Hand-over from yesterday's visit. The customer supplies frame parts to builders of assembly machines, who keep asking for a linear slide on aluminium profile that doubles as a frame member. They push it by hand or couple their own drive, and add their own end buffers. It sells as a set, 1,000 sets a year:

- Size 40: a 40 x 40 mm beam, 500 mm long, with one carriage for 12 kg and at least 340 mm of stroke.
- Size 20: a 20 x 20 mm beam, 385 mm long, with two carriages for 6 kg and 3 kg. Sharing the beam, each needs at least 210 mm.

Slots top and bottom must take their nuts. The M8 nut is 17 x 17 x 9 mm, with a neck 9.8 wide and 3 high; its back bevels to 9.8 wide from 2.5 below the shoulders. The M5 nut needs a 6 mm slot, 12 mm wide behind 2 mm lips. Users tap the beam ends M8 and M5.

Payload plates are flat and already drilled (along x across): M8 at 80 x 100, M5 at 60 x 68, M4 at 40 x 54 mm. The load's centre stays within 15 mm of the carriage's middle each way.

Width and height over the beam's underside: at most 145 x 65, 95 x 38 and 80 x 32 mm. Moving parts stay 2 mm above the surface under the beam.

At rated load it should push with under 5 N and run at 1 m/s. No play to be felt, and wear taken up with the carriage on its beam. Payload holes parallel to travel within 0.3 degree.

Dry indoor halls. The set weighs 4.5 kg at most. Works cost: 220 euros a set, tooling written off over two years.

We have our usual machine shop, sheet-metal and press shop, welding and assembly, plus outside foundries, moulders, extruders, platers and bearing and fastener dealers.

**Design reasoning**

**What the loads ask for**

The push limit comes first. A plain plastic slide at a friction of 0.2 under 12 kg drags 0.2 x 118 = 24 N, nearly five times what is allowed. So the carriages roll.

A profiled guide with a recirculating block is the obvious choice. A common size 15 stands at least 24 mm high, which on the 20 mm beam makes 44 mm, over both limits. Miniature guides would fit, but they want a flatter seat than an extrusion gives, and they would cover the top slot. I put the tracks on the beam's flanks instead: two hardened round shafts, with grooved ball-bearing rollers running outside them. Both slots stay free, and the grooves hold the carriage up, down and sideways.

The shafts are 10 mm at 50 mm centres on the large beam, and 6 mm at 28 mm on the small one. Catalogue track rollers of 35, 24 and 17 mm run on them. Over its rollers the large carriage measures 50 + 2 x 20.65 + 35 = 126.3 mm. The smallest carriage can't use the 24 mm roller: 28 + 2 x 14 + 24 is already 80 mm, its whole allowance, before any take-up.

With the load 15 mm off centre both ways, the worst large roller carries 118 x (0.5 + 15/50) x (0.5 + 15/65) = 69 N. The groove touches the shaft 30 degrees above and below its middle, so that weight also pushes the roller outward with 69/tan 30 = 120 N. The carriage has to resist being spread.

**A beam that holds its own tracks**

The beam is extruded 6063-T6, clear anodised. A rib on each flank wraps the shaft 2 mm past its centre on the large size and 1 mm on the small. The section leaves the die with its lips open; the shaft is laid in and the lips are rolled over. The large mouth closes to 2 x √(25 − 4) = 9.2 mm, so a 10 mm shaft can't leave, and no screws are needed.

The large slot is 10 mm wide and 21 inside, and its floor tapers to follow the bevelled nut. The small one is 6 mm wide, and 12 behind 2 mm lips. The bores are 6.8 and 4.2 mm, tapping sizes for M8 and M5. Voids behind the shafts save about 0.6 kg over both beams; without them the set would pass 4.5 kg.

**Taking up play with one screw**

A carriage milled from plate would be stiff, but the cost aim rules out that much cutting on three sizes. One folded sheet with eccentric axles is cheap, but it leaves two rollers to set separately, and they may end up unequally loaded. I split the carriage into three sheets: a hat-shaped top plate and a roller channel under each wing. One channel is fixed. The other slides across and moves both its rollers together.

The top plate's low web takes the clamp bolts and its raised wings take the payload, so a flat payload plate bridges the bolt heads. On the smallest carriage the web's top is at 24.5 mm; a 1 mm conical washer and a 2.8 mm head reach 28.3, under a face at 29. A flat washer with a spring washer would come out flush, with no margin.

At mid-length one wing is notched, and a tongue from the web turns down below the notch. A set screw in the tongue pushes the sliding channel toward the beam; its key passes through a hole in the channel's outer wall. On the large carriage 0.2 N m gives 0.2/(0.2 x 0.004) = 250 N. At a lever of 5.5 mm on an 18 x 3 mm tongue that is 250 x 5.5/27 = 51 MPa. I expect about 100 N of preload to survive friction. The bolts are then tightened to 8 N m, about 6.7 kN each, and hold the setting.

The clamp bolts stand within 1 mm of the shaft's line across, and level with the rollers along it, so the weight passes almost straight up. The spreading force remains. At the top of the large channel's inner wall it leaves 120 x 21 − 69 x 9 = 1,900 N mm. Over half the channel's length, 58 mm of 2 mm sheet, that is about 50 MPa on average, and more beside the bolts. The sheet yields near 200. The other two carriages work out lower.

**Keeping the payload square**

Ordinary clearance holes, 4.5 mm for M4, would let the smallest carriage's channel turn by 0.5/34, or 0.8 degree. So the bolts run into round clamp nuts pressed into the channel flanges, whose pilots rise into the top plate. On the fixed side one pilot has a reamed hole with 0.05 mm of play, and the other a slot along the beam with 0.15 mm across. That allows (0.025 + 0.075)/34, or 0.17 degree, on the shortest pitch. The sliding side has slots across.

**Rollers and the gap below**

Each axle is pressed through the channel floor on a knurl, so it can't turn. A spacer sets the groove's height, and a screw from below clamps the inner ring. The axle stops short of the ring's lower face, so the screw grips the stack and not the axle's end.

On the medium carriage the ring's underside is only 4.5 mm up. An M4 button head of 2.2 mm on a 0.8 mm washer would leave 1.5 mm, and a 9 mm washer hardly spans the ring's 8 mm bore. There I use a countersunk screw in a turned washer 12 mm wide and 1.5 thick, which leaves 3 mm.

**Tooling for a thousand sets**

Six progressive dies, at my guess of 30,000 euros each, would add 90 euros to each of 2,000 sets. I take punched blanks in DC01, with a single-stroke press tool for each hat and for each channel's step, because those steps are too short for a brake's V die. The other channel bends are made on the brake. A jig reams the locating holes, and the sheets get electroless nickel. Plates are 3, 2.5 and 1.5 mm; channels are 2, 2 and 1.5 mm.

Axles, clamp nuts and spacers are turned from bar. Rollers, screws, standard washers and press-in payload nuts are bought, and the shafts are cut from stock shafting. There are no cables.

**Building and resetting**

Each channel gets its nuts and axles, then spacers, rollers, washers and screws from below. The lips are cut back to let the axles in and to clear the payload nuts. The plate goes on, with the sliding side only snug. The carriage is fed on from a beam end, the set screw goes in to its torque, and the last two bolts are tightened. Low-strength thread locker holds the screws. Resetting repeats the last steps on the beam.

**Check against the brief**

- Stroke: met, 380 mm against 340, and 237 mm against 210 for each carriage sharing the small beam; buffers may take up the difference.
- Payload: the sheet averages 50 MPa of its 200, but the peak beside the bolts must be worked out before release; the rollers under off-centre load are to be tested.
- Slots, end bores and payload holes: met, but whatever sits in the top slot must stay nearly flush where a carriage passes.
- Width and height: met, 130 x 58, 84 x 34 and 69 x 29 mm, within 145 x 65, 95 x 38 and 80 x 32.
- Gap below: met, 3 mm at the worst carriage, where 2 is asked.
- Push: to be tested; I estimate under 3 N.
- Speed: met; the smallest roller turns at about 1,200 rpm at 1 m/s. Times its 10 mm ball circle that is 12,000, and greased ball bearings take over 100,000.
- Play: to be tested. Take-up on the beam: met, but the payload plate must come off to reach the bolts.
- Parallelism: to be tested; play alone allows 0.17 degree, which leaves 0.13 for the jig's scatter.
- Dry halls: met with lightly oiled shafts. There are no wipers, so dirt reaches the tracks; a cleaning interval is still to be set.
- Mass: about 4 kg by estimate, to be weighed.
- Cost: not costed against the 220 euros; prices for parts, work and tooling must be added up first. Stock shafting, catalogue rollers and simple press tools serve it.

Three weak spots stay open. The smallest tongue yields at about 240 N, or 0.14 N m, and the medium one at 0.41 N m, so a plain key can bend either; setting needs a torque screwdriver. Either these tongues are made stronger, or the customer agrees to supply that tool; I have yet to ask. The channel floor props a forced tongue only after 0.8 mm. 
And with no stops on the beam, a carriage runs off the end until the user fits buffers, and up to 12 kg can land on someone's feet. A printed sheet, still to be added to the set, must therefore tell the user to fit buffers at both ends of a beam before putting a payload on its carriages. The sheet only warns: a beam without buffers still lets its carriage run off. Whether we should fit end stops is a question for the customer, not answered so far.

design.py (build123d, millimetres) builds the pieces and their assembly, and ends with product, the parts list, where each made piece names the folder of its shop programs. Its other words: bodies: what moves as one, the first standing still; joins: how the copies of a body hold; joints: a tree, each at 0 in the pose drawn; stops: copies that meet at the end of a range; couples: gears, screws, belts and cables; order: each copy with the way it comes from, and how far; show: about six seconds of the product at work; stands: false if it is held, hung or bolted down; mounted: what a wall, door or bench holds; carries: the load of its use; yearly: how many are made in a year; spec: the ratings, loads, sizes and flows of such a product; tools: tool points with their payload.

FILE: design.py
"""Aluminium-profile roller slides: a size 40 rail with one carriage, and a size 20 rail with two."""

import math
from types import SimpleNamespace as Sizes

from build123d import *


# ---- Rails. x runs along the rail from its near end, z = 0 is its foot; place and angle say where it lies.
# A slot runs along top and bottom, with a V that centres a drill along its floor, and a void down each side, with a pad behind the shaft. A rib on each flank wraps its shaft past the centre.
RAIL_40 = Sizes(
    name="Large", side=40, length=500, corner=2, place=(0, 0), angle=0,
    slot=10, slot_lip=4, slot_inside=21, slot_depth=13,
    centre_vee=0.5,
    bore=6.8, web=2.5, wall=2.5, void_height=29, pad=1.5, pad_height=10,  # tapping size of M8
    shaft=10, shaft_centres=50, shaft_chamfer=1, rib=14, rib_wrap=2, rib_root=2, edge=0.6,
)
RAIL_20 = Sizes(
    name="Small", side=20, length=385, corner=1, place=(123, -163), angle=4,
    slot=6, slot_lip=2, slot_inside=12, slot_depth=6, centre_vee=0.3,  # slot 6, for M5 slot nuts
    bore=4.2, web=1.4, wall=2, void_height=12.4, pad=1, pad_height=4.6,  # tapping size of M5
    shaft=6, shaft_centres=28, shaft_chamfer=0.5, rib=8.6, rib_wrap=1, rib_root=0.5, edge=0.4,
)
RAILS = (RAIL_40, RAIL_20)

# ---- Track rollers, bought. reach: from the axle to the centre of the shaft
ROLLER_35 = Sizes(code="LFR5201-10", bore=12, outer=35, width=15.9, reach=20.65, ball=5, ball_circle=22, balls=9, rows=6.8, edge=1, grams=(28, 46))
ROLLER_24 = Sizes(code="LFR50/8-6", bore=8, outer=24, width=11, reach=14, ball=3.5, ball_circle=15.4, balls=9, rows=4.8, edge=0.6, grams=(10, 15))
ROLLER_17 = Sizes(code="LFR50/5-6", bore=5, outer=17, width=8, reach=10.5, ball=2.5, ball_circle=10, balls=7, rows=3.4, edge=0.4, grams=(3, 6))
CONTACT_ANGLE = 30  # the pointed-arch groove touches the shaft this far above and below its middle
GROOVE_RADIUS = 0.55  # of the shaft's diameter
RACE_LAND = 0.36  # from the ball circle to either ring's land, in ball diameters
SHIELD, SHIELD_RECESS, ROLLER_PLAY = 0.4, 0.3, 0.04

# ---- Standard fasteners, by thread
PITCH = {3: 0.5, 4: 0.7, 5: 0.8, 6: 1, 8: 1.25}
CLEARANCE_HOLE = {3: 3.4, 4: 4.5}  # ISO 273
HEX_HEAD = {4: (7, 2.8), 6: (10, 4)}  # ISO 4017: across flats, height
BUTTON_HEAD = {3: (5.7, 1.65, 2), 8: (14, 4.4, 5)}  # ISO 7380: diameter, height, key
SUNK_HEAD = {4: (8.96, 2.48, 2.5)}  # ISO 10642: diameter, height, key
SET_SCREW_KEY = {3: 1.5, 4: 2}  # ISO 4026
WASHER = {3: (3.2, 7, 0.5), 4: (4.3, 9, 0.8), 6: (6.4, 12, 1.6), 8: (8.4, 16, 1.6)}  # ISO 7089: bore, outside, thickness
SPRING_WASHER = {4: (4.1, 7.6, 0.9), 6: (6.1, 11.8, 1.6)}  # DIN 127 B, pressed flat
CONICAL_WASHER = {4: (4.3, 9, 1)}  # DIN 6796, pressed flat
PRESS_NUT = {4: (7.9, 2, 5.4, 1.4), 5: (8.7, 2, 6.4, 2.2), 8: (12.7, 5.5, 10.5, 2.2)}  # round self-clinching nuts: diameter, height, hole, shank

# ---- Carriages. x = 0 is the middle, y = 0 the rail's centre line, z = 0 the rail's foot; the notched wing lies at +y.
# A hat-shaped top plate lies on the flanges of two roller channels. Each flange has two round clamp nuts, whose pilots rise into the plate under the washers.
# The near channel is the datum: one pilot stands in a reamed hole, the other in a close slot along the rail, which holds it square to the payload holes within 0.25 degree. The far channel's run in slots across.
# A jack screw, tapped into the plate's tongue close under the web, pushes the far channel toward the rail, and backs it once its bolts are tight.
# Setting, with a torque screwdriver: the far bolts snug, which keeps the flange flat on the web; then the jack screw; then the far bolts tight.
#            snug      jack screw        preload   the tongue yields at   tight
#   Large    0.3 N m   0.2 N m, 250 N    100 N     980 N                  8 N m
#   Medium   0.1 N m   0.12 N m, 150 N   75 N      510 N                  2.5 N m
#   Small    0.1 N m   0.07 N m, 115 N   40 N      240 N                  1.7 N m
# The tongue's tip stands in a window of the channel's floor, whose edge props it if the jack screw is forced.
# station: along the rail. riser, flange_edge, inner_wall, outer_wall, tongue: y of those faces. top, web_top, floor: z of those faces.
# lip_gap: from and to in x, where the lip is cut back by lip_cut. Pitches are along, across. Screws are thread, length. Heads are diameter, height.
LARGE = Sizes(
    name="Large", rail=RAIL_40, roller=ROLLER_35, station=353, payload_kg=12,
    length=120, width=130, top=58, web_top=47, riser=35, plate=3, notch=24, payload=8, payload_pitch=(80, 100),
    bolt=6, bolt_length=12, bolt_pitch=(65, 52), spring_washer=True, pilot=8, nut_head=(11, 1.5),
    sheet=2, channel_length=116, flange_edge=16, inner_wall=33, outer_wall=62.5, floor=32, lip=10, lip_gap=(26, 49), lip_cut=13,
    roller_pitch=65, axle_head=(17, 2), spacer=18, axle_screw=(8, 12), sunk=False,  # tightened to 12 N m
    tongue=47, jack=(4, 16), take_up=1,  # the tongue's outer face, its jack screw and the travel each way
)
MEDIUM = Sizes(
    name="Medium", rail=RAIL_20, roller=ROLLER_24, station=293, payload_kg=6,
    length=88, width=84, top=34, web_top=27.5, riser=23.5, plate=2.5, notch=18, payload=5, payload_pitch=(60, 68),
    bolt=4, bolt_length=8, bolt_pitch=(60, 28), spring_washer=True, pilot=6, nut_head=(8, 1.5),
    sheet=2, channel_length=88, flange_edge=8, inner_wall=19.5, outer_wall=41, floor=16.5, lip=8, lip_gap=(24, 36), lip_cut=10,
    roller_pitch=60, axle_head=(11, 1.5), spacer=12, axle_screw=(4, 8), sunk=True,  # tightened to 2 N m
    tongue=30, jack=(4, 10), take_up=0.5,
)
SMALL = Sizes(
    name="Small", rail=RAIL_20, roller=ROLLER_17, station=173, payload_kg=3,
    length=60, width=69, top=29, web_top=24.5, riser=20.5, plate=1.5, notch=16, payload=4, payload_pitch=(40, 54),
    bolt=4, bolt_length=8, bolt_pitch=(34, 28.5), spring_washer=False, pilot=5.5, nut_head=(7, 1.2),  # on conical washers
    sheet=1.5, channel_length=60, flange_edge=9.5, inner_wall=18.8, outer_wall=34, floor=15, lip=6, lip_gap=(13, 25), lip_cut=4,
    roller_pitch=34, axle_head=(7, 1), spacer=8, axle_screw=(3, 6), sunk=False,  # tightened to 0.8 N m
    tongue=26.5, jack=(3, 8), take_up=0.5,
)
CARRIAGES = (LARGE, MEDIUM, SMALL)
BEND_RADIUS = 0.5  # inside, in sheet thicknesses
LIP_CLEAR = 0.5  # the flange is a channel's only seat; its lip stands this far under the wing and props it only in overload
SEAT_PRESS = 0.06  # the straight-knurled seats of axles and clamp nuts over their reamed holes in the channel
AXLE_PLAY = 0.02  # the journal under the roller's bore
AXLE_SHORT = 0.6  # the axle ends inside the inner ring and short of a sunk head, so that the screw clamps the stack
SUNK_WASHER = (6.6, 12, 1.5)  # bore, outside, thickness: with the screw's head sunk in it, the medium carriage runs 3 above the rail's foot
SUNK_BELOW = 0.1  # the head under the washer's face
PILOT_PLAY = 0.05  # a clamp nut's pilot under its reamed hole in the plate
PILOT_RISE = 0.8  # of the plate's thickness, so that the washer bears on the plate
SLOT_PLAY = 0.2  # the sliding side's slots over the pilots
DATUM_SLOT_PLAY = 0.1  # the fixed side's slot over its reamed hole
DATUM_SLOT_ROOM = 0.5  # each way along that slot, for the scatter of the pilots' pitch
SPACER_PLAY = 0.1  # its bore over the roller's
JACK_DROP = 1  # the jack screw's axis under the top of the inner wall's flat
WINDOW_PLAY = 0.3  # round the tongue in the sliding channel's floor, beyond the take-up
LEAD_IN = 0.3
NUT_LEAD_IN = 0.2  # of the clamp nuts' holes
DRILL_POINT = 118

for c in CARRIAGES:
    c.web_under = c.web_top - c.plate
    c.wing_under = c.top - c.plate
    c.lip_top = c.wing_under - LIP_CLEAR
    c.roller_y = c.rail.shaft_centres / 2 + c.roller.reach
    c.roller_z = c.rail.side / 2
    c.roller_under = c.roller_z - c.roller.width / 2
    c.spacer_height = c.floor - c.roller_z - c.roller.width / 2
    c.axle_washer = SUNK_WASHER if c.sunk else WASHER[c.axle_screw[0]]
    c.screw_seat = c.roller_under - c.axle_washer[2] + (SUNK_BELOW if c.sunk else 0)
    c.axle_end = (c.screw_seat + SUNK_HEAD[c.axle_screw[0]][1] if c.sunk else c.roller_under) + AXLE_SHORT
    c.axle_length = c.floor + c.sheet - c.axle_end
    c.tap_depth = c.axle_screw[1] + PITCH[c.axle_screw[0]]
    c.drill_depth = c.tap_depth + 3 * PITCH[c.axle_screw[0]]
    c.nut_seat = c.sheet - LEAD_IN
    c.nut_length = c.sheet + PILOT_RISE * c.plate
    c.slot = (c.pilot + SLOT_PLAY + 2 * c.take_up, c.pilot + SLOT_PLAY)
    c.datum_slot = (c.pilot + DATUM_SLOT_PLAY + 2 * DATUM_SLOT_ROOM, c.pilot + DATUM_SLOT_PLAY)
    c.relief = c.plate
    c.relief_end = c.riser - (BEND_RADIUS + 0.5) * c.plate
    c.jack_height = c.web_under - (1 + BEND_RADIUS) * c.sheet - JACK_DROP
    c.tongue_half = c.notch / 2 - c.relief
    c.window = (2 * (c.tongue_half + WINDOW_PLAY), c.plate + 2 * (c.take_up + WINDOW_PLAY))
    c.bolt_washer = WASHER[c.bolt] if c.spring_washer else CONICAL_WASHER[c.bolt]
    c.bolt_seat = c.web_top + c.bolt_washer[2] + (SPRING_WASHER[c.bolt][2] if c.spring_washer else 0)

ON_BASE = (Align.CENTER, Align.CENTER, Align.MIN)
HANGING = (Align.CENTER, Align.CENTER, Align.MAX)


def corners(pitch):
    """Four places on a rectangle: the fixed side's two, then the sliding side's."""
    return [(i * pitch[0] / 2, j * pitch[1] / 2) for j in (-1, 1) for i in (-1, 1)]


def mirrored(half):
    """An outline from its half at +y, closed about the upright centre line."""
    return half + [(-y, *rest) for y, *rest in reversed(half)]


# ---------------------------------------------------------------- rails and shafts

def rail_section(r, lips_open=False):
    """The extrusion's section about its centre. It leaves the die with the shaft seats' lips open."""
    half, seat, offset = r.side / 2, r.shaft_centres / 2, r.web / math.sqrt(2)
    core, void_side, void_top = half - r.slot_depth, half - r.wall, r.void_height / 2
    slot = [(r.slot / 2, half + 1), (r.slot / 2, half - r.slot_lip), (r.slot_inside / 2, half - r.slot_lip), (r.slot_inside / 2, r.slot_inside / 2 + offset), (core - offset, core)]
    void = [(core, core - offset), (void_top + offset, void_top), (void_side, void_top), (void_side, r.pad_height / 2 + r.pad), (void_side - r.pad, r.pad_height / 2)]
    with BuildSketch() as section:
        RectangleRounded(r.side, r.side, r.corner)
        Rectangle(2 * (seat + r.rib_wrap), r.rib)
        fillet([v for v in section.vertices() if math.isclose(abs(v.X), half) and math.isclose(abs(v.Y), r.rib / 2)], r.rib_root)
        fillet([v for v in section.vertices() if abs(v.X) > seat], r.edge)
        with PolarLocations(0, 2):
            Polygon(*mirrored(slot)[::-1], align=None, mode=Mode.SUBTRACT)
            Polygon(*(void + [(y, -z) for y, z in reversed(void)])[::-1], align=None, mode=Mode.SUBTRACT)
        fillet([v for v in section.vertices() if abs(v.X) < void_side + 0.1 and (abs(v.Y) < half - r.corner - 0.1 or abs(v.X) < r.slot_inside / 2 + 0.1)], r.edge)
        with Locations((0, core), (0, -core)):
            RegularPolygon(r.centre_vee, 4, mode=Mode.SUBTRACT)
        Circle(r.bore / 2, mode=Mode.SUBTRACT)
        with Locations((seat, 0), (-seat, 0)):
            Circle(r.shaft / 2, mode=Mode.SUBTRACT)
        if lips_open:
            flare, tip = r.shaft / 2 - math.sqrt(r.shaft**2 / 4 - r.rib_wrap**2), seat + r.rib_wrap - r.edge
            lips = [(seat - r.rib_wrap, r.rib / 2), (tip, r.rib / 2 + flare / 2), (tip + r.edge, r.rib / 2 - r.edge / 2), (tip + r.edge, r.shaft / 2), (seat, r.shaft / 2)]
            with PolarLocations(0, 2):
                Polygon(*lips[::-1], align=None)
                Polygon(*[(y, -z) for y, z in lips], align=None)
                with Locations((seat, 0)):
                    Rectangle(r.shaft, r.shaft, align=(Align.MIN, Align.CENTER), mode=Mode.SUBTRACT)
    return section.sketch


def rail(r, lips_open=False):
    section = Plane.YZ.shift_origin((0, 0, r.side / 2)) * rail_section(r, lips_open)
    with BuildPart() as beam:
        extrude(section, amount=r.length, dir=(1, 0, 0))
    return beam.part


def shaft(r):
    with BuildPart() as rod:
        Cylinder(r.shaft / 2, r.length, align=ON_BASE)
        chamfer(rod.edges().filter_by(GeomType.CIRCLE), r.shaft_chamfer)
    return rod.part


# ---------------------------------------------------------------- folded sheet

def folded(path, t):
    """The section of a sheet whose middle follows path, as (y, z), with the bend radius at each corner."""
    with BuildSketch(Plane.YZ) as section:
        with BuildLine():
            FilletPolyline(*path, radius=(BEND_RADIUS + 0.5) * t)
        trace(line_width=t)
    return section.sketch


def hat_path(c):
    t = c.plate
    return mirrored([(c.riser + t / 2, c.web_top - t / 2), (c.riser + t / 2, c.top - t / 2), (c.width / 2, c.top - t / 2)][::-1])[::-1]


def tongue_path(c):
    t = c.plate
    return [(c.relief_end, c.web_top - t / 2), (c.tongue - t / 2, c.web_top - t / 2), (c.tongue - t / 2, c.floor)]


def channel_path(c):
    t = c.sheet
    flange, floor, lip, inner, outer = c.web_under - t / 2, c.floor + t / 2, c.lip_top - t / 2, c.inner_wall + t / 2, c.outer_wall - t / 2
    return [(c.flange_edge, flange), (inner, flange), (inner, floor), (outer, floor), (outer, lip), (c.outer_wall - c.lip, lip)]


def top_plate(c):
    """A hat section: the web takes the clamp bolts, the raised wings the payload, the tongue the jack screw."""
    hat, tongue = folded(hat_path(c), c.plate), folded(tongue_path(c), c.plate)
    with BuildPart() as plate:
        extrude(hat, amount=c.length / 2, both=True)
        with Locations((0, c.relief_end, 0)):
            Box(c.notch, c.width, c.top, align=(Align.CENTER, Align.MIN, Align.MIN), mode=Mode.SUBTRACT)
        extrude(tongue, amount=c.tongue_half, both=True)
        with BuildSketch(Plane.XY.offset(c.wing_under)), Locations(*corners(c.payload_pitch)):
            Circle(PRESS_NUT[c.payload][2] / 2)
        extrude(amount=c.plate, mode=Mode.SUBTRACT)
        with BuildSketch(Plane.XY.offset(c.web_under)):
            with Locations(corners(c.bolt_pitch)[0]):  # reamed H7 for the fixed channel's first pilot
                Circle(c.pilot / 2)
            with Locations(corners(c.bolt_pitch)[1]):  # a slot along the rail for its second
                SlotOverall(*c.datum_slot)
            with Locations(*corners(c.bolt_pitch)[2:]):  # slots for the sliding channel's
                SlotOverall(*c.slot, rotation=90)
        extrude(amount=c.plate, mode=Mode.SUBTRACT)
        with BuildSketch(Plane.XZ.offset(-c.tongue)), Locations((0, c.jack_height)):  # tapped for the jack screw
            Circle(c.jack[0] / 2)
        extrude(amount=c.plate, mode=Mode.SUBTRACT)
    return plate.part


def channel(c, sliding):
    """Flange, inner wall, floor, outer wall and lip, drawn on the +y side of the rail."""
    section = folded(channel_path(c), c.sheet)
    gap_from, gap_to = c.lip_gap
    with BuildPart() as box:
        extrude(section, amount=c.channel_length / 2, both=True)
        with Locations((0, c.bolt_pitch[1] / 2, c.web_under - c.sheet)), GridLocations(c.bolt_pitch[0], 0, 2, 1):  # reamed H7 for the clamp nuts
            Cylinder(c.pilot / 2, c.sheet, align=ON_BASE, mode=Mode.SUBTRACT)
            Cone(c.pilot / 2 + NUT_LEAD_IN, c.pilot / 2, NUT_LEAD_IN, align=ON_BASE, mode=Mode.SUBTRACT)
        with BuildSketch(Plane.XY.offset(c.lip_top)):  # the lip's gaps clear the payload nuts and let the axles in
            with Locations((0, c.outer_wall - c.lip)), GridLocations(gap_from + gap_to, 0, 2, 1):
                Rectangle(gap_to - gap_from, 2 * c.lip_cut)
        extrude(amount=-(1 + BEND_RADIUS) * c.sheet, mode=Mode.SUBTRACT)
        with Locations((0, c.roller_y, c.floor + c.sheet)), GridLocations(c.roller_pitch, 0, 2, 1):  # reamed H7 for the axles
            Cylinder(c.roller.bore / 2, c.sheet, align=HANGING, mode=Mode.SUBTRACT)
            Cone(c.roller.bore / 2, c.roller.bore / 2 + LEAD_IN, LEAD_IN, align=HANGING, mode=Mode.SUBTRACT)
        if sliding:
            with BuildSketch(Plane.XZ.offset(-c.outer_wall)), Locations((0, c.jack_height)):  # the key's way to the jack screw
                Circle(CLEARANCE_HOLE[c.jack[0]] / 2)
            extrude(amount=(1 + BEND_RADIUS) * c.sheet, mode=Mode.SUBTRACT)
            with BuildSketch(Plane.XY.offset(c.floor)), Locations((0, c.tongue - c.plate / 2)):  # the tongue's tip stands in this window
                Rectangle(*c.window)
            extrude(amount=c.sheet, mode=Mode.SUBTRACT)
    return box.part


# ---------------------------------------------------------------- axles, spacers, washers and clamp nuts

def axle(c):
    """z = 0 is the face under the head. The knurled seat is pressed into the channel's floor and can't turn there; the journal carries spacer and roller."""
    (head, head_height), thread = c.axle_head, c.axle_screw[0]
    seat, journal, core = c.roller.bore + SEAT_PRESS, c.roller.bore - AXLE_PLAY, thread - PITCH[thread]
    end, point = -c.axle_length, core / 2 / math.tan(math.radians(DRILL_POINT / 2))
    with BuildPart() as pin:
        with BuildSketch(Plane.XZ):
            Polygon((0, head_height), (0, end + c.drill_depth + point), (core / 2, end + c.drill_depth), (core / 2, end + c.tap_depth), (thread / 2, end + c.tap_depth), (thread / 2, end),
                    (journal / 2 - LEAD_IN, end), (journal / 2, end + LEAD_IN), (journal / 2, -c.sheet - LEAD_IN), (seat / 2, -c.sheet), (seat / 2, 0), (head / 2, 0), (head / 2, head_height), align=None)
        revolve(axis=Axis.Z)
    return pin.part


def spacer(c):
    """Sets the groove's height, and bears on the inner ring only."""
    with BuildPart() as ring:
        Cylinder(c.spacer / 2, c.spacer_height, align=ON_BASE)
        with Locations((0, 0, c.spacer_height)):
            CounterSinkHole((c.roller.bore + SPACER_PLAY) / 2, (c.roller.bore + SPACER_PLAY) / 2 + LEAD_IN, counter_sink_angle=90)
    return ring.part


def sunk_washer(c):
    """z = 0 bears on the inner ring; the screw's head lies in the countersink and centres it."""
    bore, outside, thickness = SUNK_WASHER
    with BuildPart() as ring:
        Cylinder(outside / 2, thickness, align=ON_BASE)
        with Locations((0, 0, thickness)):
            CounterSinkHole(bore / 2, SUNK_HEAD[c.axle_screw[0]][0] / 2 + SUNK_BELOW, counter_sink_angle=90)
    return ring.part


def clamp_nut(c):
    """z = 0 is the face under the head. The knurled seat is pressed into the channel's flange; the pilot beyond it locates the channel in the top plate."""
    (head, head_height), seat, pilot, end = c.nut_head, c.pilot + SEAT_PRESS, c.pilot - PILOT_PLAY, -c.nut_length
    with BuildPart() as nut:
        with BuildSketch(Plane.XZ):
            Polygon((0, head_height), (0, end), (pilot / 2 - LEAD_IN, end), (pilot / 2, end + LEAD_IN), (pilot / 2, -c.sheet), (seat / 2, -c.nut_seat),
                    (seat / 2, 0), (head / 2, 0), (head / 2, head_height), align=None)
        revolve(axis=Axis.Z)
        Hole(c.bolt / 2)
    return nut.part


# ---------------------------------------------------------------- bought parts

def roller_outer(c):
    """The grooved outer ring with its two raceways and shields; z = 0 is the groove's middle."""
    w, radius = c.roller, GROOVE_RADIUS * c.rail.shaft
    shift, angle = radius - c.rail.shaft / 2, math.radians(CONTACT_ANGLE)
    land, shield_bore = w.ball_circle / 2 + RACE_LAND * w.ball, w.ball_circle / 2 - RACE_LAND * w.ball + ROLLER_PLAY
    with BuildSketch() as groove:
        with Locations((w.reach + shift * math.cos(angle), shift * math.sin(angle))):
            Circle(radius)
        with Locations((w.reach + shift * math.cos(angle), -shift * math.sin(angle))):
            Circle(radius, mode=Mode.INTERSECT)
    with BuildPart() as ring:
        with BuildSketch(Plane.XZ) as section:
            with Locations((land, 0)):
                Rectangle(w.outer / 2 - land, w.width, align=(Align.MIN, Align.CENTER))
            add(groove.sketch, mode=Mode.SUBTRACT)
            fillet(section.vertices().group_by(Axis.X)[-1], w.edge)
            with Locations((w.ball_circle / 2, 0)), GridLocations(0, w.rows, 1, 2):
                Circle(w.ball / 2 + ROLLER_PLAY, mode=Mode.SUBTRACT)
            with Locations(((land + shield_bore) / 2, 0)), GridLocations(0, w.width - 2 * SHIELD_RECESS - SHIELD, 1, 2):
                Rectangle(land - shield_bore, SHIELD)
        revolve(axis=Axis.Z)
    return ring.part


def roller_inner(c):
    # The two caged rows of balls are drawn as one with the inner ring
    w = c.roller
    with BuildPart() as ring:
        Cylinder(w.ball_circle / 2 - RACE_LAND * w.ball, w.width)
        Hole(w.bore / 2)
        chamfer([e for e in ring.edges().filter_by(GeomType.CIRCLE) if math.isclose(e.radius, w.bore / 2)], LEAD_IN)
        with Locations((0, 0, w.rows / 2), (0, 0, -w.rows / 2)):
            Torus(w.ball_circle / 2, w.ball / 8)
            with PolarLocations(w.ball_circle / 2, w.balls, start_angle=10):
                Sphere(w.ball / 2)
    return ring.part


def hex_bolt(d, length):
    flats, height = HEX_HEAD[d]
    with BuildPart() as bolt:
        Cylinder(flats / math.sqrt(3), height, align=ON_BASE)
        chamfer(bolt.edges().sort_by(Axis.Z)[-1], 0.045 * flats, 0.08 * flats, reference=bolt.faces().filter_by(GeomType.CYLINDER)[0])
        with BuildSketch():
            RegularPolygon(flats / 2, 6, major_radius=False)
        extrude(amount=height, mode=Mode.INTERSECT)
        Cylinder(d / 2, length, align=HANGING)
        chamfer(bolt.edges().sort_by(Axis.Z)[0], 0.1 * d)
    return bolt.part


def button_screw(d, length):
    head, height, key = BUTTON_HEAD[d]
    with BuildPart() as screw:
        with BuildSketch(Plane.XZ):
            with BuildLine():
                rim = Polyline((0.65 * key, height), (0, height), (0, -length), (0.4 * d, -length), (d / 2, 0.1 * d - length), (d / 2, 0), (head / 2, 0), (head / 2, 0.15 * height))
                RadiusArc(rim @ 1, rim @ 0, -0.6 * head)
            make_face()
        revolve(axis=Axis.Z)
        with BuildSketch(Plane.XY.offset(height)):
            RegularPolygon(key / 2, 6, major_radius=False)
        extrude(amount=-0.6 * height, mode=Mode.SUBTRACT)
    return screw.part


def sunk_screw(d, length):
    head, height, key = SUNK_HEAD[d]
    with BuildPart() as screw:
        Cylinder(d / 2, length, align=HANGING)
        chamfer(screw.edges().sort_by(Axis.Z)[0], 0.1 * d)
        Cone(d / 2, head / 2, height, align=HANGING)
        with BuildSketch():
            RegularPolygon(key / 2, 6, major_radius=False)
        extrude(amount=-0.6 * height, mode=Mode.SUBTRACT)
    return screw.part


def set_screw(d, length):
    with BuildPart() as screw:
        Cylinder(d / 2, length, align=HANGING)
        chamfer(screw.edges().sort_by(Axis.Z)[0], 0.12 * d)
        with BuildSketch():
            RegularPolygon(SET_SCREW_KEY[d] / 2, 6, major_radius=False)
        extrude(amount=-0.7 * d, mode=Mode.SUBTRACT)
    return screw.part


def press_nut(d):
    """z = 0 bears on the sheet; the knurled shank is clinched in its hole, and the screw draws the nut against the sheet."""
    outside, height, hole, shank = PRESS_NUT[d]
    with BuildPart() as nut:
        Cylinder(outside / 2, height, align=HANGING)
        Cylinder(hole / 2, shank, align=ON_BASE)
        Hole(d / 2)
    return nut.part


def washer(bore, outside, thickness, split=False):
    with BuildPart() as ring:
        Cylinder(outside / 2, thickness, align=ON_BASE)
        Hole(bore / 2)
        if split:
            with Locations(Location((outside / 2, 0, thickness / 2), (30, 0, 0))):
                Box(outside * 0.7, 0.3, 4 * thickness, mode=Mode.SUBTRACT)
    return ring.part


# ---------------------------------------------------------------- the pieces that are made

def make_large_rail():
    return rail(RAIL_40)


def make_small_rail():
    return rail(RAIL_20)


def make_large_shaft():
    return shaft(RAIL_40)


def make_small_shaft():
    return shaft(RAIL_20)


def make_large_top_plate():
    return top_plate(LARGE)


def make_medium_top_plate():
    return top_plate(MEDIUM)


def make_small_top_plate():
    return top_plate(SMALL)


def make_large_fixed_channel():
    return channel(LARGE, sliding=False)


def make_medium_fixed_channel():
    return channel(MEDIUM, sliding=False)


def make_small_fixed_channel():
    return channel(SMALL, sliding=False)


def make_large_sliding_channel():
    return channel(LARGE, sliding=True)


def make_medium_sliding_channel():
    return channel(MEDIUM, sliding=True)


def make_small_sliding_channel():
    return channel(SMALL, sliding=True)


def make_large_axle():
    return axle(LARGE)


def make_medium_axle():
    return axle(MEDIUM)


def make_small_axle():
    return axle(SMALL)


def make_large_spacer():
    return spacer(LARGE)


def make_medium_spacer():
    return spacer(MEDIUM)


def make_small_spacer():
    return spacer(SMALL)


def make_medium_axle_washer():
    return sunk_washer(MEDIUM)


def make_large_clamp_nut():
    return clamp_nut(LARGE)


def make_medium_clamp_nut():
    return clamp_nut(MEDIUM)


def make_small_clamp_nut():
    return clamp_nut(SMALL)


# ---------------------------------------------------------------- places

def on_rail(r):
    return Location((*r.place, 0), (0, 0, r.angle))


def on_carriage(c):
    return on_rail(c.rail) * Pos(c.station, 0, 0)


def at_shafts(r, piece):
    return [on_rail(r) * Location((0, side * r.shaft_centres / 2, r.side / 2), (0, 90, 0)) * piece for side in (-1, 1)]


def at_rollers(c, z, piece, downward=False):
    return [on_carriage(c) * Location((x, y, z), (180 * downward, 0, 0)) * piece for x, y in corners((c.roller_pitch, 2 * c.roller_y))]


def at_bolts(c, z, piece, downward=False):
    return [on_carriage(c) * Location((x, y, z), (180 * downward, 0, 0)) * piece for x, y in corners(c.bolt_pitch)]


def spring_washers(c):
    return at_bolts(c, c.web_top + WASHER[c.bolt][2], washer(*SPRING_WASHER[c.bolt], split=True))


def payload_nuts(c):
    nut = press_nut(c.payload)
    return [on_carriage(c) * Pos(x, y, c.wing_under) * nut for x, y in corners(c.payload_pitch)]


def jack_screw(c):
    """Its tip bears on the sliding channel's inner wall."""
    return on_carriage(c) * Location((0, c.inner_wall + c.sheet + c.jack[1], c.jack_height), (-90, 0, 0)) * set_screw(*c.jack)


if __name__ == "__main__":
    assembly = Compound(children=[
        on_rail(RAIL_40) * make_large_rail(),  # Large rail-1
        *at_shafts(RAIL_40, make_large_shaft()),  # Large shaft
        on_rail(RAIL_20) * make_small_rail(),  # Small rail-1
        *at_shafts(RAIL_20, make_small_shaft()),  # Small shaft

        on_carriage(LARGE) * make_large_top_plate(),  # Large top plate-1
        on_carriage(LARGE) * Rot(0, 0, 180) * make_large_fixed_channel(),  # Large fixed channel-1
        on_carriage(LARGE) * make_large_sliding_channel(),  # Large sliding channel-1
        *at_rollers(LARGE, LARGE.floor + LARGE.sheet, make_large_axle()),  # Large axle
        *at_rollers(LARGE, LARGE.floor - LARGE.spacer_height, make_large_spacer()),  # Large spacer
        *at_rollers(LARGE, LARGE.roller_z, roller_inner(LARGE)),  # Large roller inner ring
        *at_rollers(LARGE, LARGE.roller_z, roller_outer(LARGE)),  # Large roller outer ring
        *at_rollers(LARGE, LARGE.roller_under, washer(*LARGE.axle_washer), downward=True),  # Large axle washer
        *at_rollers(LARGE, LARGE.screw_seat, button_screw(*LARGE.axle_screw), downward=True),  # Large axle screw
        *at_bolts(LARGE, LARGE.web_top, washer(*LARGE.bolt_washer)),  # Large bolt washer
        *spring_washers(LARGE),  # Large spring washer
        *at_bolts(LARGE, LARGE.bolt_seat, hex_bolt(LARGE.bolt, LARGE.bolt_length)),  # Large clamp bolt
        *at_bolts(LARGE, LARGE.web_under - LARGE.sheet, make_large_clamp_nut(), downward=True),  # Large clamp nut
        *payload_nuts(LARGE),  # Large payload nut
        jack_screw(LARGE),  # Large jack screw-1

        on_carriage(MEDIUM) * make_medium_top_plate(),  # Medium top plate-1
        on_carriage(MEDIUM) * Rot(0, 0, 180) * make_medium_fixed_channel(),  # Medium fixed channel-1
        on_carriage(MEDIUM) * make_medium_sliding_channel(),  # Medium sliding channel-1
        *at_rollers(MEDIUM, MEDIUM.floor + MEDIUM.sheet, make_medium_axle()),  # Medium axle
        *at_rollers(MEDIUM, MEDIUM.floor - MEDIUM.spacer_height, make_medium_spacer()),  # Medium spacer
        *at_rollers(MEDIUM, MEDIUM.roller_z, roller_inner(MEDIUM)),  # Medium roller inner ring
        *at_rollers(MEDIUM, MEDIUM.roller_z, roller_outer(MEDIUM)),  # Medium roller outer ring
        *at_rollers(MEDIUM, MEDIUM.roller_under, make_medium_axle_washer(), downward=True),  # Medium axle washer
        *at_rollers(MEDIUM, MEDIUM.screw_seat, sunk_screw(*MEDIUM.axle_screw), downward=True),  # Medium axle screw
        *at_bolts(MEDIUM, MEDIUM.web_top, washer(*MEDIUM.bolt_washer)),  # Medium bolt washer
        *spring_washers(MEDIUM),  # Medium spring washer
        *at_bolts(MEDIUM, MEDIUM.bolt_seat, hex_bolt(MEDIUM.bolt, MEDIUM.bolt_length)),  # Medium clamp bolt
        *at_bolts(MEDIUM, MEDIUM.web_under - MEDIUM.sheet, make_medium_clamp_nut(), downward=True),  # Medium clamp nut
        *payload_nuts(MEDIUM),  # Medium payload nut
        jack_screw(MEDIUM),  # Medium jack screw-1

        on_carriage(SMALL) * make_small_top_plate(),  # Small top plate-1
        on_carriage(SMALL) * Rot(0, 0, 180) * make_small_fixed_channel(),  # Small fixed channel-1
        on_carriage(SMALL) * make_small_sliding_channel(),  # Small sliding channel-1
        *at_rollers(SMALL, SMALL.floor + SMALL.sheet, make_small_axle()),  # Small axle
        *at_rollers(SMALL, SMALL.floor - SMALL.spacer_height, make_small_spacer()),  # Small spacer
        *at_rollers(SMALL, SMALL.roller_z, roller_inner(SMALL)),  # Small roller inner ring
        *at_rollers(SMALL, SMALL.roller_z, roller_outer(SMALL)),  # Small roller outer ring
        *at_rollers(SMALL, SMALL.roller_under, washer(*SMALL.axle_washer), downward=True),  # Small axle washer
        *at_rollers(SMALL, SMALL.screw_seat, button_screw(*SMALL.axle_screw), downward=True),  # Small axle screw
        *at_bolts(SMALL, SMALL.web_top, washer(*SMALL.bolt_washer)),  # Small bolt washer
        *at_bolts(SMALL, SMALL.bolt_seat, hex_bolt(SMALL.bolt, SMALL.bolt_length)),  # Small clamp bolt
        *at_bolts(SMALL, SMALL.web_under - SMALL.sheet, make_small_clamp_nut(), downward=True),  # Small clamp nut
        *payload_nuts(SMALL),  # Small payload nut
        jack_screw(SMALL),  # Small jack screw-1
    ])


# ---------------------------------------------------------------- the product
# The slides are bare axes, moved by hand or by the user's own drive: they have no motor, brake, sensor or cable.

ALL, FIXED_SIDE, SLIDING_SIDE = (1, 2, 3, 4), (1, 2), (3, 4)
UP, DOWN = [0, 0, 1], [0, 0, -1]
NICKEL = "#a59b7d nickel"  # electroless nickel, with its warm tint


def copies(size, piece, numbers=(1,)):
    return [f"{size.name} {piece}-{n}" for n in numbers]


def point(c, x, y, z):
    return list((on_carriage(c) * Pos(x, y, z)).position)


def along(r, turn=0):
    return [math.cos(math.radians(r.angle + turn)), math.sin(math.radians(r.angle + turn)), 0]


def made(size, piece, material, finish, **more):
    name = f"{size.name} {piece}"
    return {name: {"folder": name.lower().replace(" ", "_"), "material": material, "finish": finish, **more}}


def rail_pieces(r):
    return made(r, "rail", "aluminium 6063-T6", "#d4d4d0 anodised aluminium", set=True) | made(r, "shaft", "hardened shaft steel", "polished steel")


def bought_nut(d):
    outside, height, _, shank = PRESS_NUT[d]
    return {"bought": f"self-clinching round press-in nut M{d}, knurled shank {shank}, {outside} x {height}", "material": "steel", "finish": NICKEL,
            "threads": [{"male": False, "d": d, "pitch": PITCH[d], "from": [0, 0, shank], "to": [0, 0, -height]}]}


def carriage_pieces(c):
    w, screw = c.roller, c.axle_screw[0]
    roller = {"bought": f"track roller bearing {w.code}-2Z, {w.bore} x {w.outer} x {w.width}", "material": "bearing steel 100Cr6", "finish": "polished steel"}
    bought = {
        "roller inner ring": {**roller, "grams": w.grams[0]},
        "roller outer ring": {**roller, "grams": w.grams[1]},
        "axle screw": {"bought": f"{'ISO10642' if c.sunk else 'ISO7380'} M{screw}x{c.axle_screw[1]}", "finish": "blackened steel"},
        "bolt washer": {"bought": f"ISO7089 M{c.bolt}", "finish": "zinc steel"} if c.spring_washer else
                       {"bought": "conical spring washer M{}, DIN 6796, {} x {} x {}".format(c.bolt, *c.bolt_washer), "material": "spring steel", "finish": "blackened steel"},
        "payload nut": bought_nut(c.payload),
        "clamp bolt": {"bought": f"ISO4017 M{c.bolt}x{c.bolt_length}", "finish": "zinc steel"},
        "jack screw": {"bought": "ISO4026 M{}x{}".format(*c.jack), "finish": "blackened steel"},
    }
    if c.spring_washer:
        bought["spring washer"] = {"bought": "spring lock washer M{}, DIN 127 B, {} x {} x {}".format(c.bolt, *SPRING_WASHER[c.bolt]), "material": "zinc steel", "finish": "zinc steel"}
    axle_washer = made(c, "axle washer", "steel C45", "blackened steel") if c.sunk else {f"{c.name} axle washer": {"bought": f"ISO7089 M{screw}", "finish": "blackened steel"}}
    return (made(c, "top plate", "steel DC01", NICKEL) | made(c, "fixed channel", "steel DC01", NICKEL) | made(c, "sliding channel", "steel DC01", NICKEL)
            | made(c, "axle", "steel C45", "blackened steel") | made(c, "spacer", "free-cutting steel 11SMnPb30", "blackened steel")
            | made(c, "clamp nut", "steel C45", "blackened steel") | axle_washer | {f"{c.name} {piece}": entry for piece, entry in bought.items()})


def carriage_bodies(c):
    single = [name for piece in ("top plate", "fixed channel", "sliding channel", "jack screw") for name in copies(c, piece)]
    fourfold = ["axle", "spacer", "roller inner ring", "axle washer", "axle screw", "bolt washer", "clamp bolt", "clamp nut", "payload nut"] + ["spring washer"] * c.spring_washer
    return {f"{c.name} carriage": single + [name for piece in fourfold for name in copies(c, piece, ALL)]} | {f"{c.name} roller {n}": copies(c, "roller outer ring", [n]) for n in ALL}


def carriage_joins(c):
    plate = copies(c, "top plate")[0]
    pressed = [[nut, plate] for nut in copies(c, "payload nut", ALL)]
    for side, numbers in (("fixed", FIXED_SIDE), ("sliding", SLIDING_SIDE)):
        pressed += [[name, *copies(c, f"{side} channel")] for name in copies(c, "axle", numbers) + copies(c, "clamp nut", numbers)]
    locked = zip(copies(c, "axle screw", ALL) + copies(c, "clamp bolt", ALL) + copies(c, "jack screw"), copies(c, "axle", ALL) + copies(c, "clamp nut", ALL) + [plate])
    return [[*pair, "press"] for pair in pressed] + [[*pair, "glue"] for pair in locked]  # the glue is a low-strength thread locker, wicked into the jack screw once it is set


def stroke(c):
    return [c.length / 2 - c.station, c.rail.length - c.length / 2 - c.station]


def carriage_joints(c, travel, **more):
    slide = {"name": f"{c.name} travel", "type": "slide", "on": "rails", "moves": f"{c.name} carriage", "at": point(c, 0, 0, c.roller_z), "axis": along(c.rail), "range": travel, "comes_out": True, **more}
    return [slide] + [{"name": f"{c.name} spin {n}", "type": "hinge", "on": f"{c.name} carriage", "moves": f"{c.name} roller {n}", "at": point(c, x, y, c.roller_z), "axis": UP}
                      for n, (x, y) in zip(ALL, corners((c.roller_pitch, 2 * c.roller_y)))]


def roller_couples(c):
    return [{"follows": f"{c.name} spin {n}", "drive": f"{c.name} travel", "friction": True, "between": copies(c, "roller outer ring", [n]) + copies(c.rail, "shaft", [1 if n in FIXED_SIDE else 2])} for n in ALL]


def channel_steps(c, side, numbers):
    rings = [{"put": copies(c, "roller inner ring", [n]) + copies(c, "roller outer ring", [n]), "from": DOWN, "travel": 30} for n in numbers]
    return {"group": f"{c.name} {side} side", "steps": [
        {"put": copies(c, f"{side} channel")},
        {"put": copies(c, "clamp nut", numbers), "from": DOWN, "travel": 30},
        {"put": copies(c, "axle", numbers), "from": UP, "travel": 50},
        {"put": copies(c, "spacer", numbers), "from": DOWN, "travel": 30},
        *rings,
        {"put": copies(c, "axle washer", numbers), "from": DOWN, "travel": 20},
        {"put": copies(c, "axle screw", numbers), "from": DOWN, "travel": 20},
    ]}


def carriage_steps(c, end):
    """The carriage is built aside, and fed onto the rail at its near (-1) or far (1) end."""
    washers = ["bolt washer"] + ["spring washer"] * c.spring_washer
    return [
        channel_steps(c, "fixed", FIXED_SIDE),
        channel_steps(c, "sliding", SLIDING_SIDE),
        {"group": f"{c.name} carriage", "steps": [
            {"put": copies(c, "top plate")},
            {"put": copies(c, "payload nut", ALL), "from": DOWN, "travel": 30},
            {"put": [f"@{c.name} fixed side"], "from": DOWN, "travel": 40},
            {"put": [f"@{c.name} sliding side"], "from": DOWN, "travel": 40},
            *[{"put": copies(c, piece, ALL), "from": UP, "travel": 30} for piece in washers + ["clamp bolt"]],
        ]},
        {"put": [f"@{c.name} carriage"], "from": along(c.rail, 90 - 90 * end), "travel": abs(stroke(c)[end > 0]) + c.length + 10},
        # The sliding channel's two bolts are only snug so far. The jack screw is run in to its torque, and they are then tightened from above
        {"put": copies(c, "jack screw"), "from": along(c.rail, 90), "travel": 30},
    ]


def rail_steps(r):
    return [{"put": copies(r, "rail"), "from": UP, "travel": 80}, *[{"put": copies(r, "shaft", [n]), "from": along(r, turn), "travel": 2 * r.shaft} for n, turn in ((1, -90), (2, 90))]]


GAP = MEDIUM.station - SMALL.station - (MEDIUM.length + SMALL.length) / 2  # between the two carriages on the small rail

# No stoppers are fitted: both rails are open at both ends, and the carriages run off there.
# A range is the stroke with the whole carriage on the rail: 380 for the large one, 237 for each of the two that share a rail.
LARGE_TRAVEL = stroke(LARGE)
MEDIUM_TRAVEL = [stroke(SMALL)[0] - GAP, stroke(MEDIUM)[1]]
SMALL_TRAVEL = [stroke(SMALL)[0], stroke(MEDIUM)[1] + GAP]

product = {
    "name": "Aluminium-profile roller slides, sizes 40 and 20",
    "yearly": 1000,
    "pieces": {name: entry for group in [*map(rail_pieces, RAILS), *map(carriage_pieces, CARRIAGES)] for name, entry in group.items()},
    "bodies": {"rails": [name for r in RAILS for name in copies(r, "rail") + copies(r, "shaft", (1, 2))]} | carriage_bodies(LARGE) | carriage_bodies(MEDIUM) | carriage_bodies(SMALL),
    "joins": [[name, *copies(r, "rail"), "crimp"] for r in RAILS for name in copies(r, "shaft", (1, 2))]
    + [join for c in CARRIAGES for join in carriage_joins(c)],
    # The take-up of the sliding channels is set once and clamped, so it is no joint
    "joints": carriage_joints(LARGE, LARGE_TRAVEL)
    + carriage_joints(MEDIUM, MEDIUM_TRAVEL, after={"Small travel": stroke(SMALL)[0]})
    + carriage_joints(SMALL, SMALL_TRAVEL, after={"Medium travel": stroke(MEDIUM)[1]}),
    "stops": [{"joint": joint, "at": at, "between": ["Small top plate-1", "Medium top plate-1"]} for joint, at in (("Medium travel", MEDIUM_TRAVEL[0]), ("Small travel", SMALL_TRAVEL[1]))],
    "couples": [couple for c in CARRIAGES for couple in roller_couples(c)],
    "order": rail_steps(RAIL_20) + carriage_steps(MEDIUM, 1) + carriage_steps(SMALL, -1) + rail_steps(RAIL_40) + carriage_steps(LARGE, 1),
    "tools": [{"on": copies(c, "top plate")[0], "at": point(c, 0, 0, c.top), "payload_kg": c.payload_kg} for c in CARRIAGES],
    "carries": [{"on": copies(c, "top plate"), "newtons": round(9.81 * c.payload_kg)} for c in CARRIAGES],
    "show": [
        {"move": {"Large travel": -280, "Small travel": -135, "Medium travel": -170}, "seconds": 2},
        {"move": {"Large travel": 80, "Small travel": 80, "Medium travel": 45}, "seconds": 2.5},
        {"move": {"Large travel": 0, "Small travel": 0, "Medium travel": 0}, "seconds": 1.5},
    ],
    "stands": False,  # the rails are bolted into the user's frame by their slots
    "mounted": [name for r in RAILS for name in copies(r, "rail")],
    "spec": {
        "grams": 4000,
        "mates": [[nut, f"M{c.payload}"] for c in CARRIAGES for nut in copies(c, "payload nut", ALL)],
    },
}
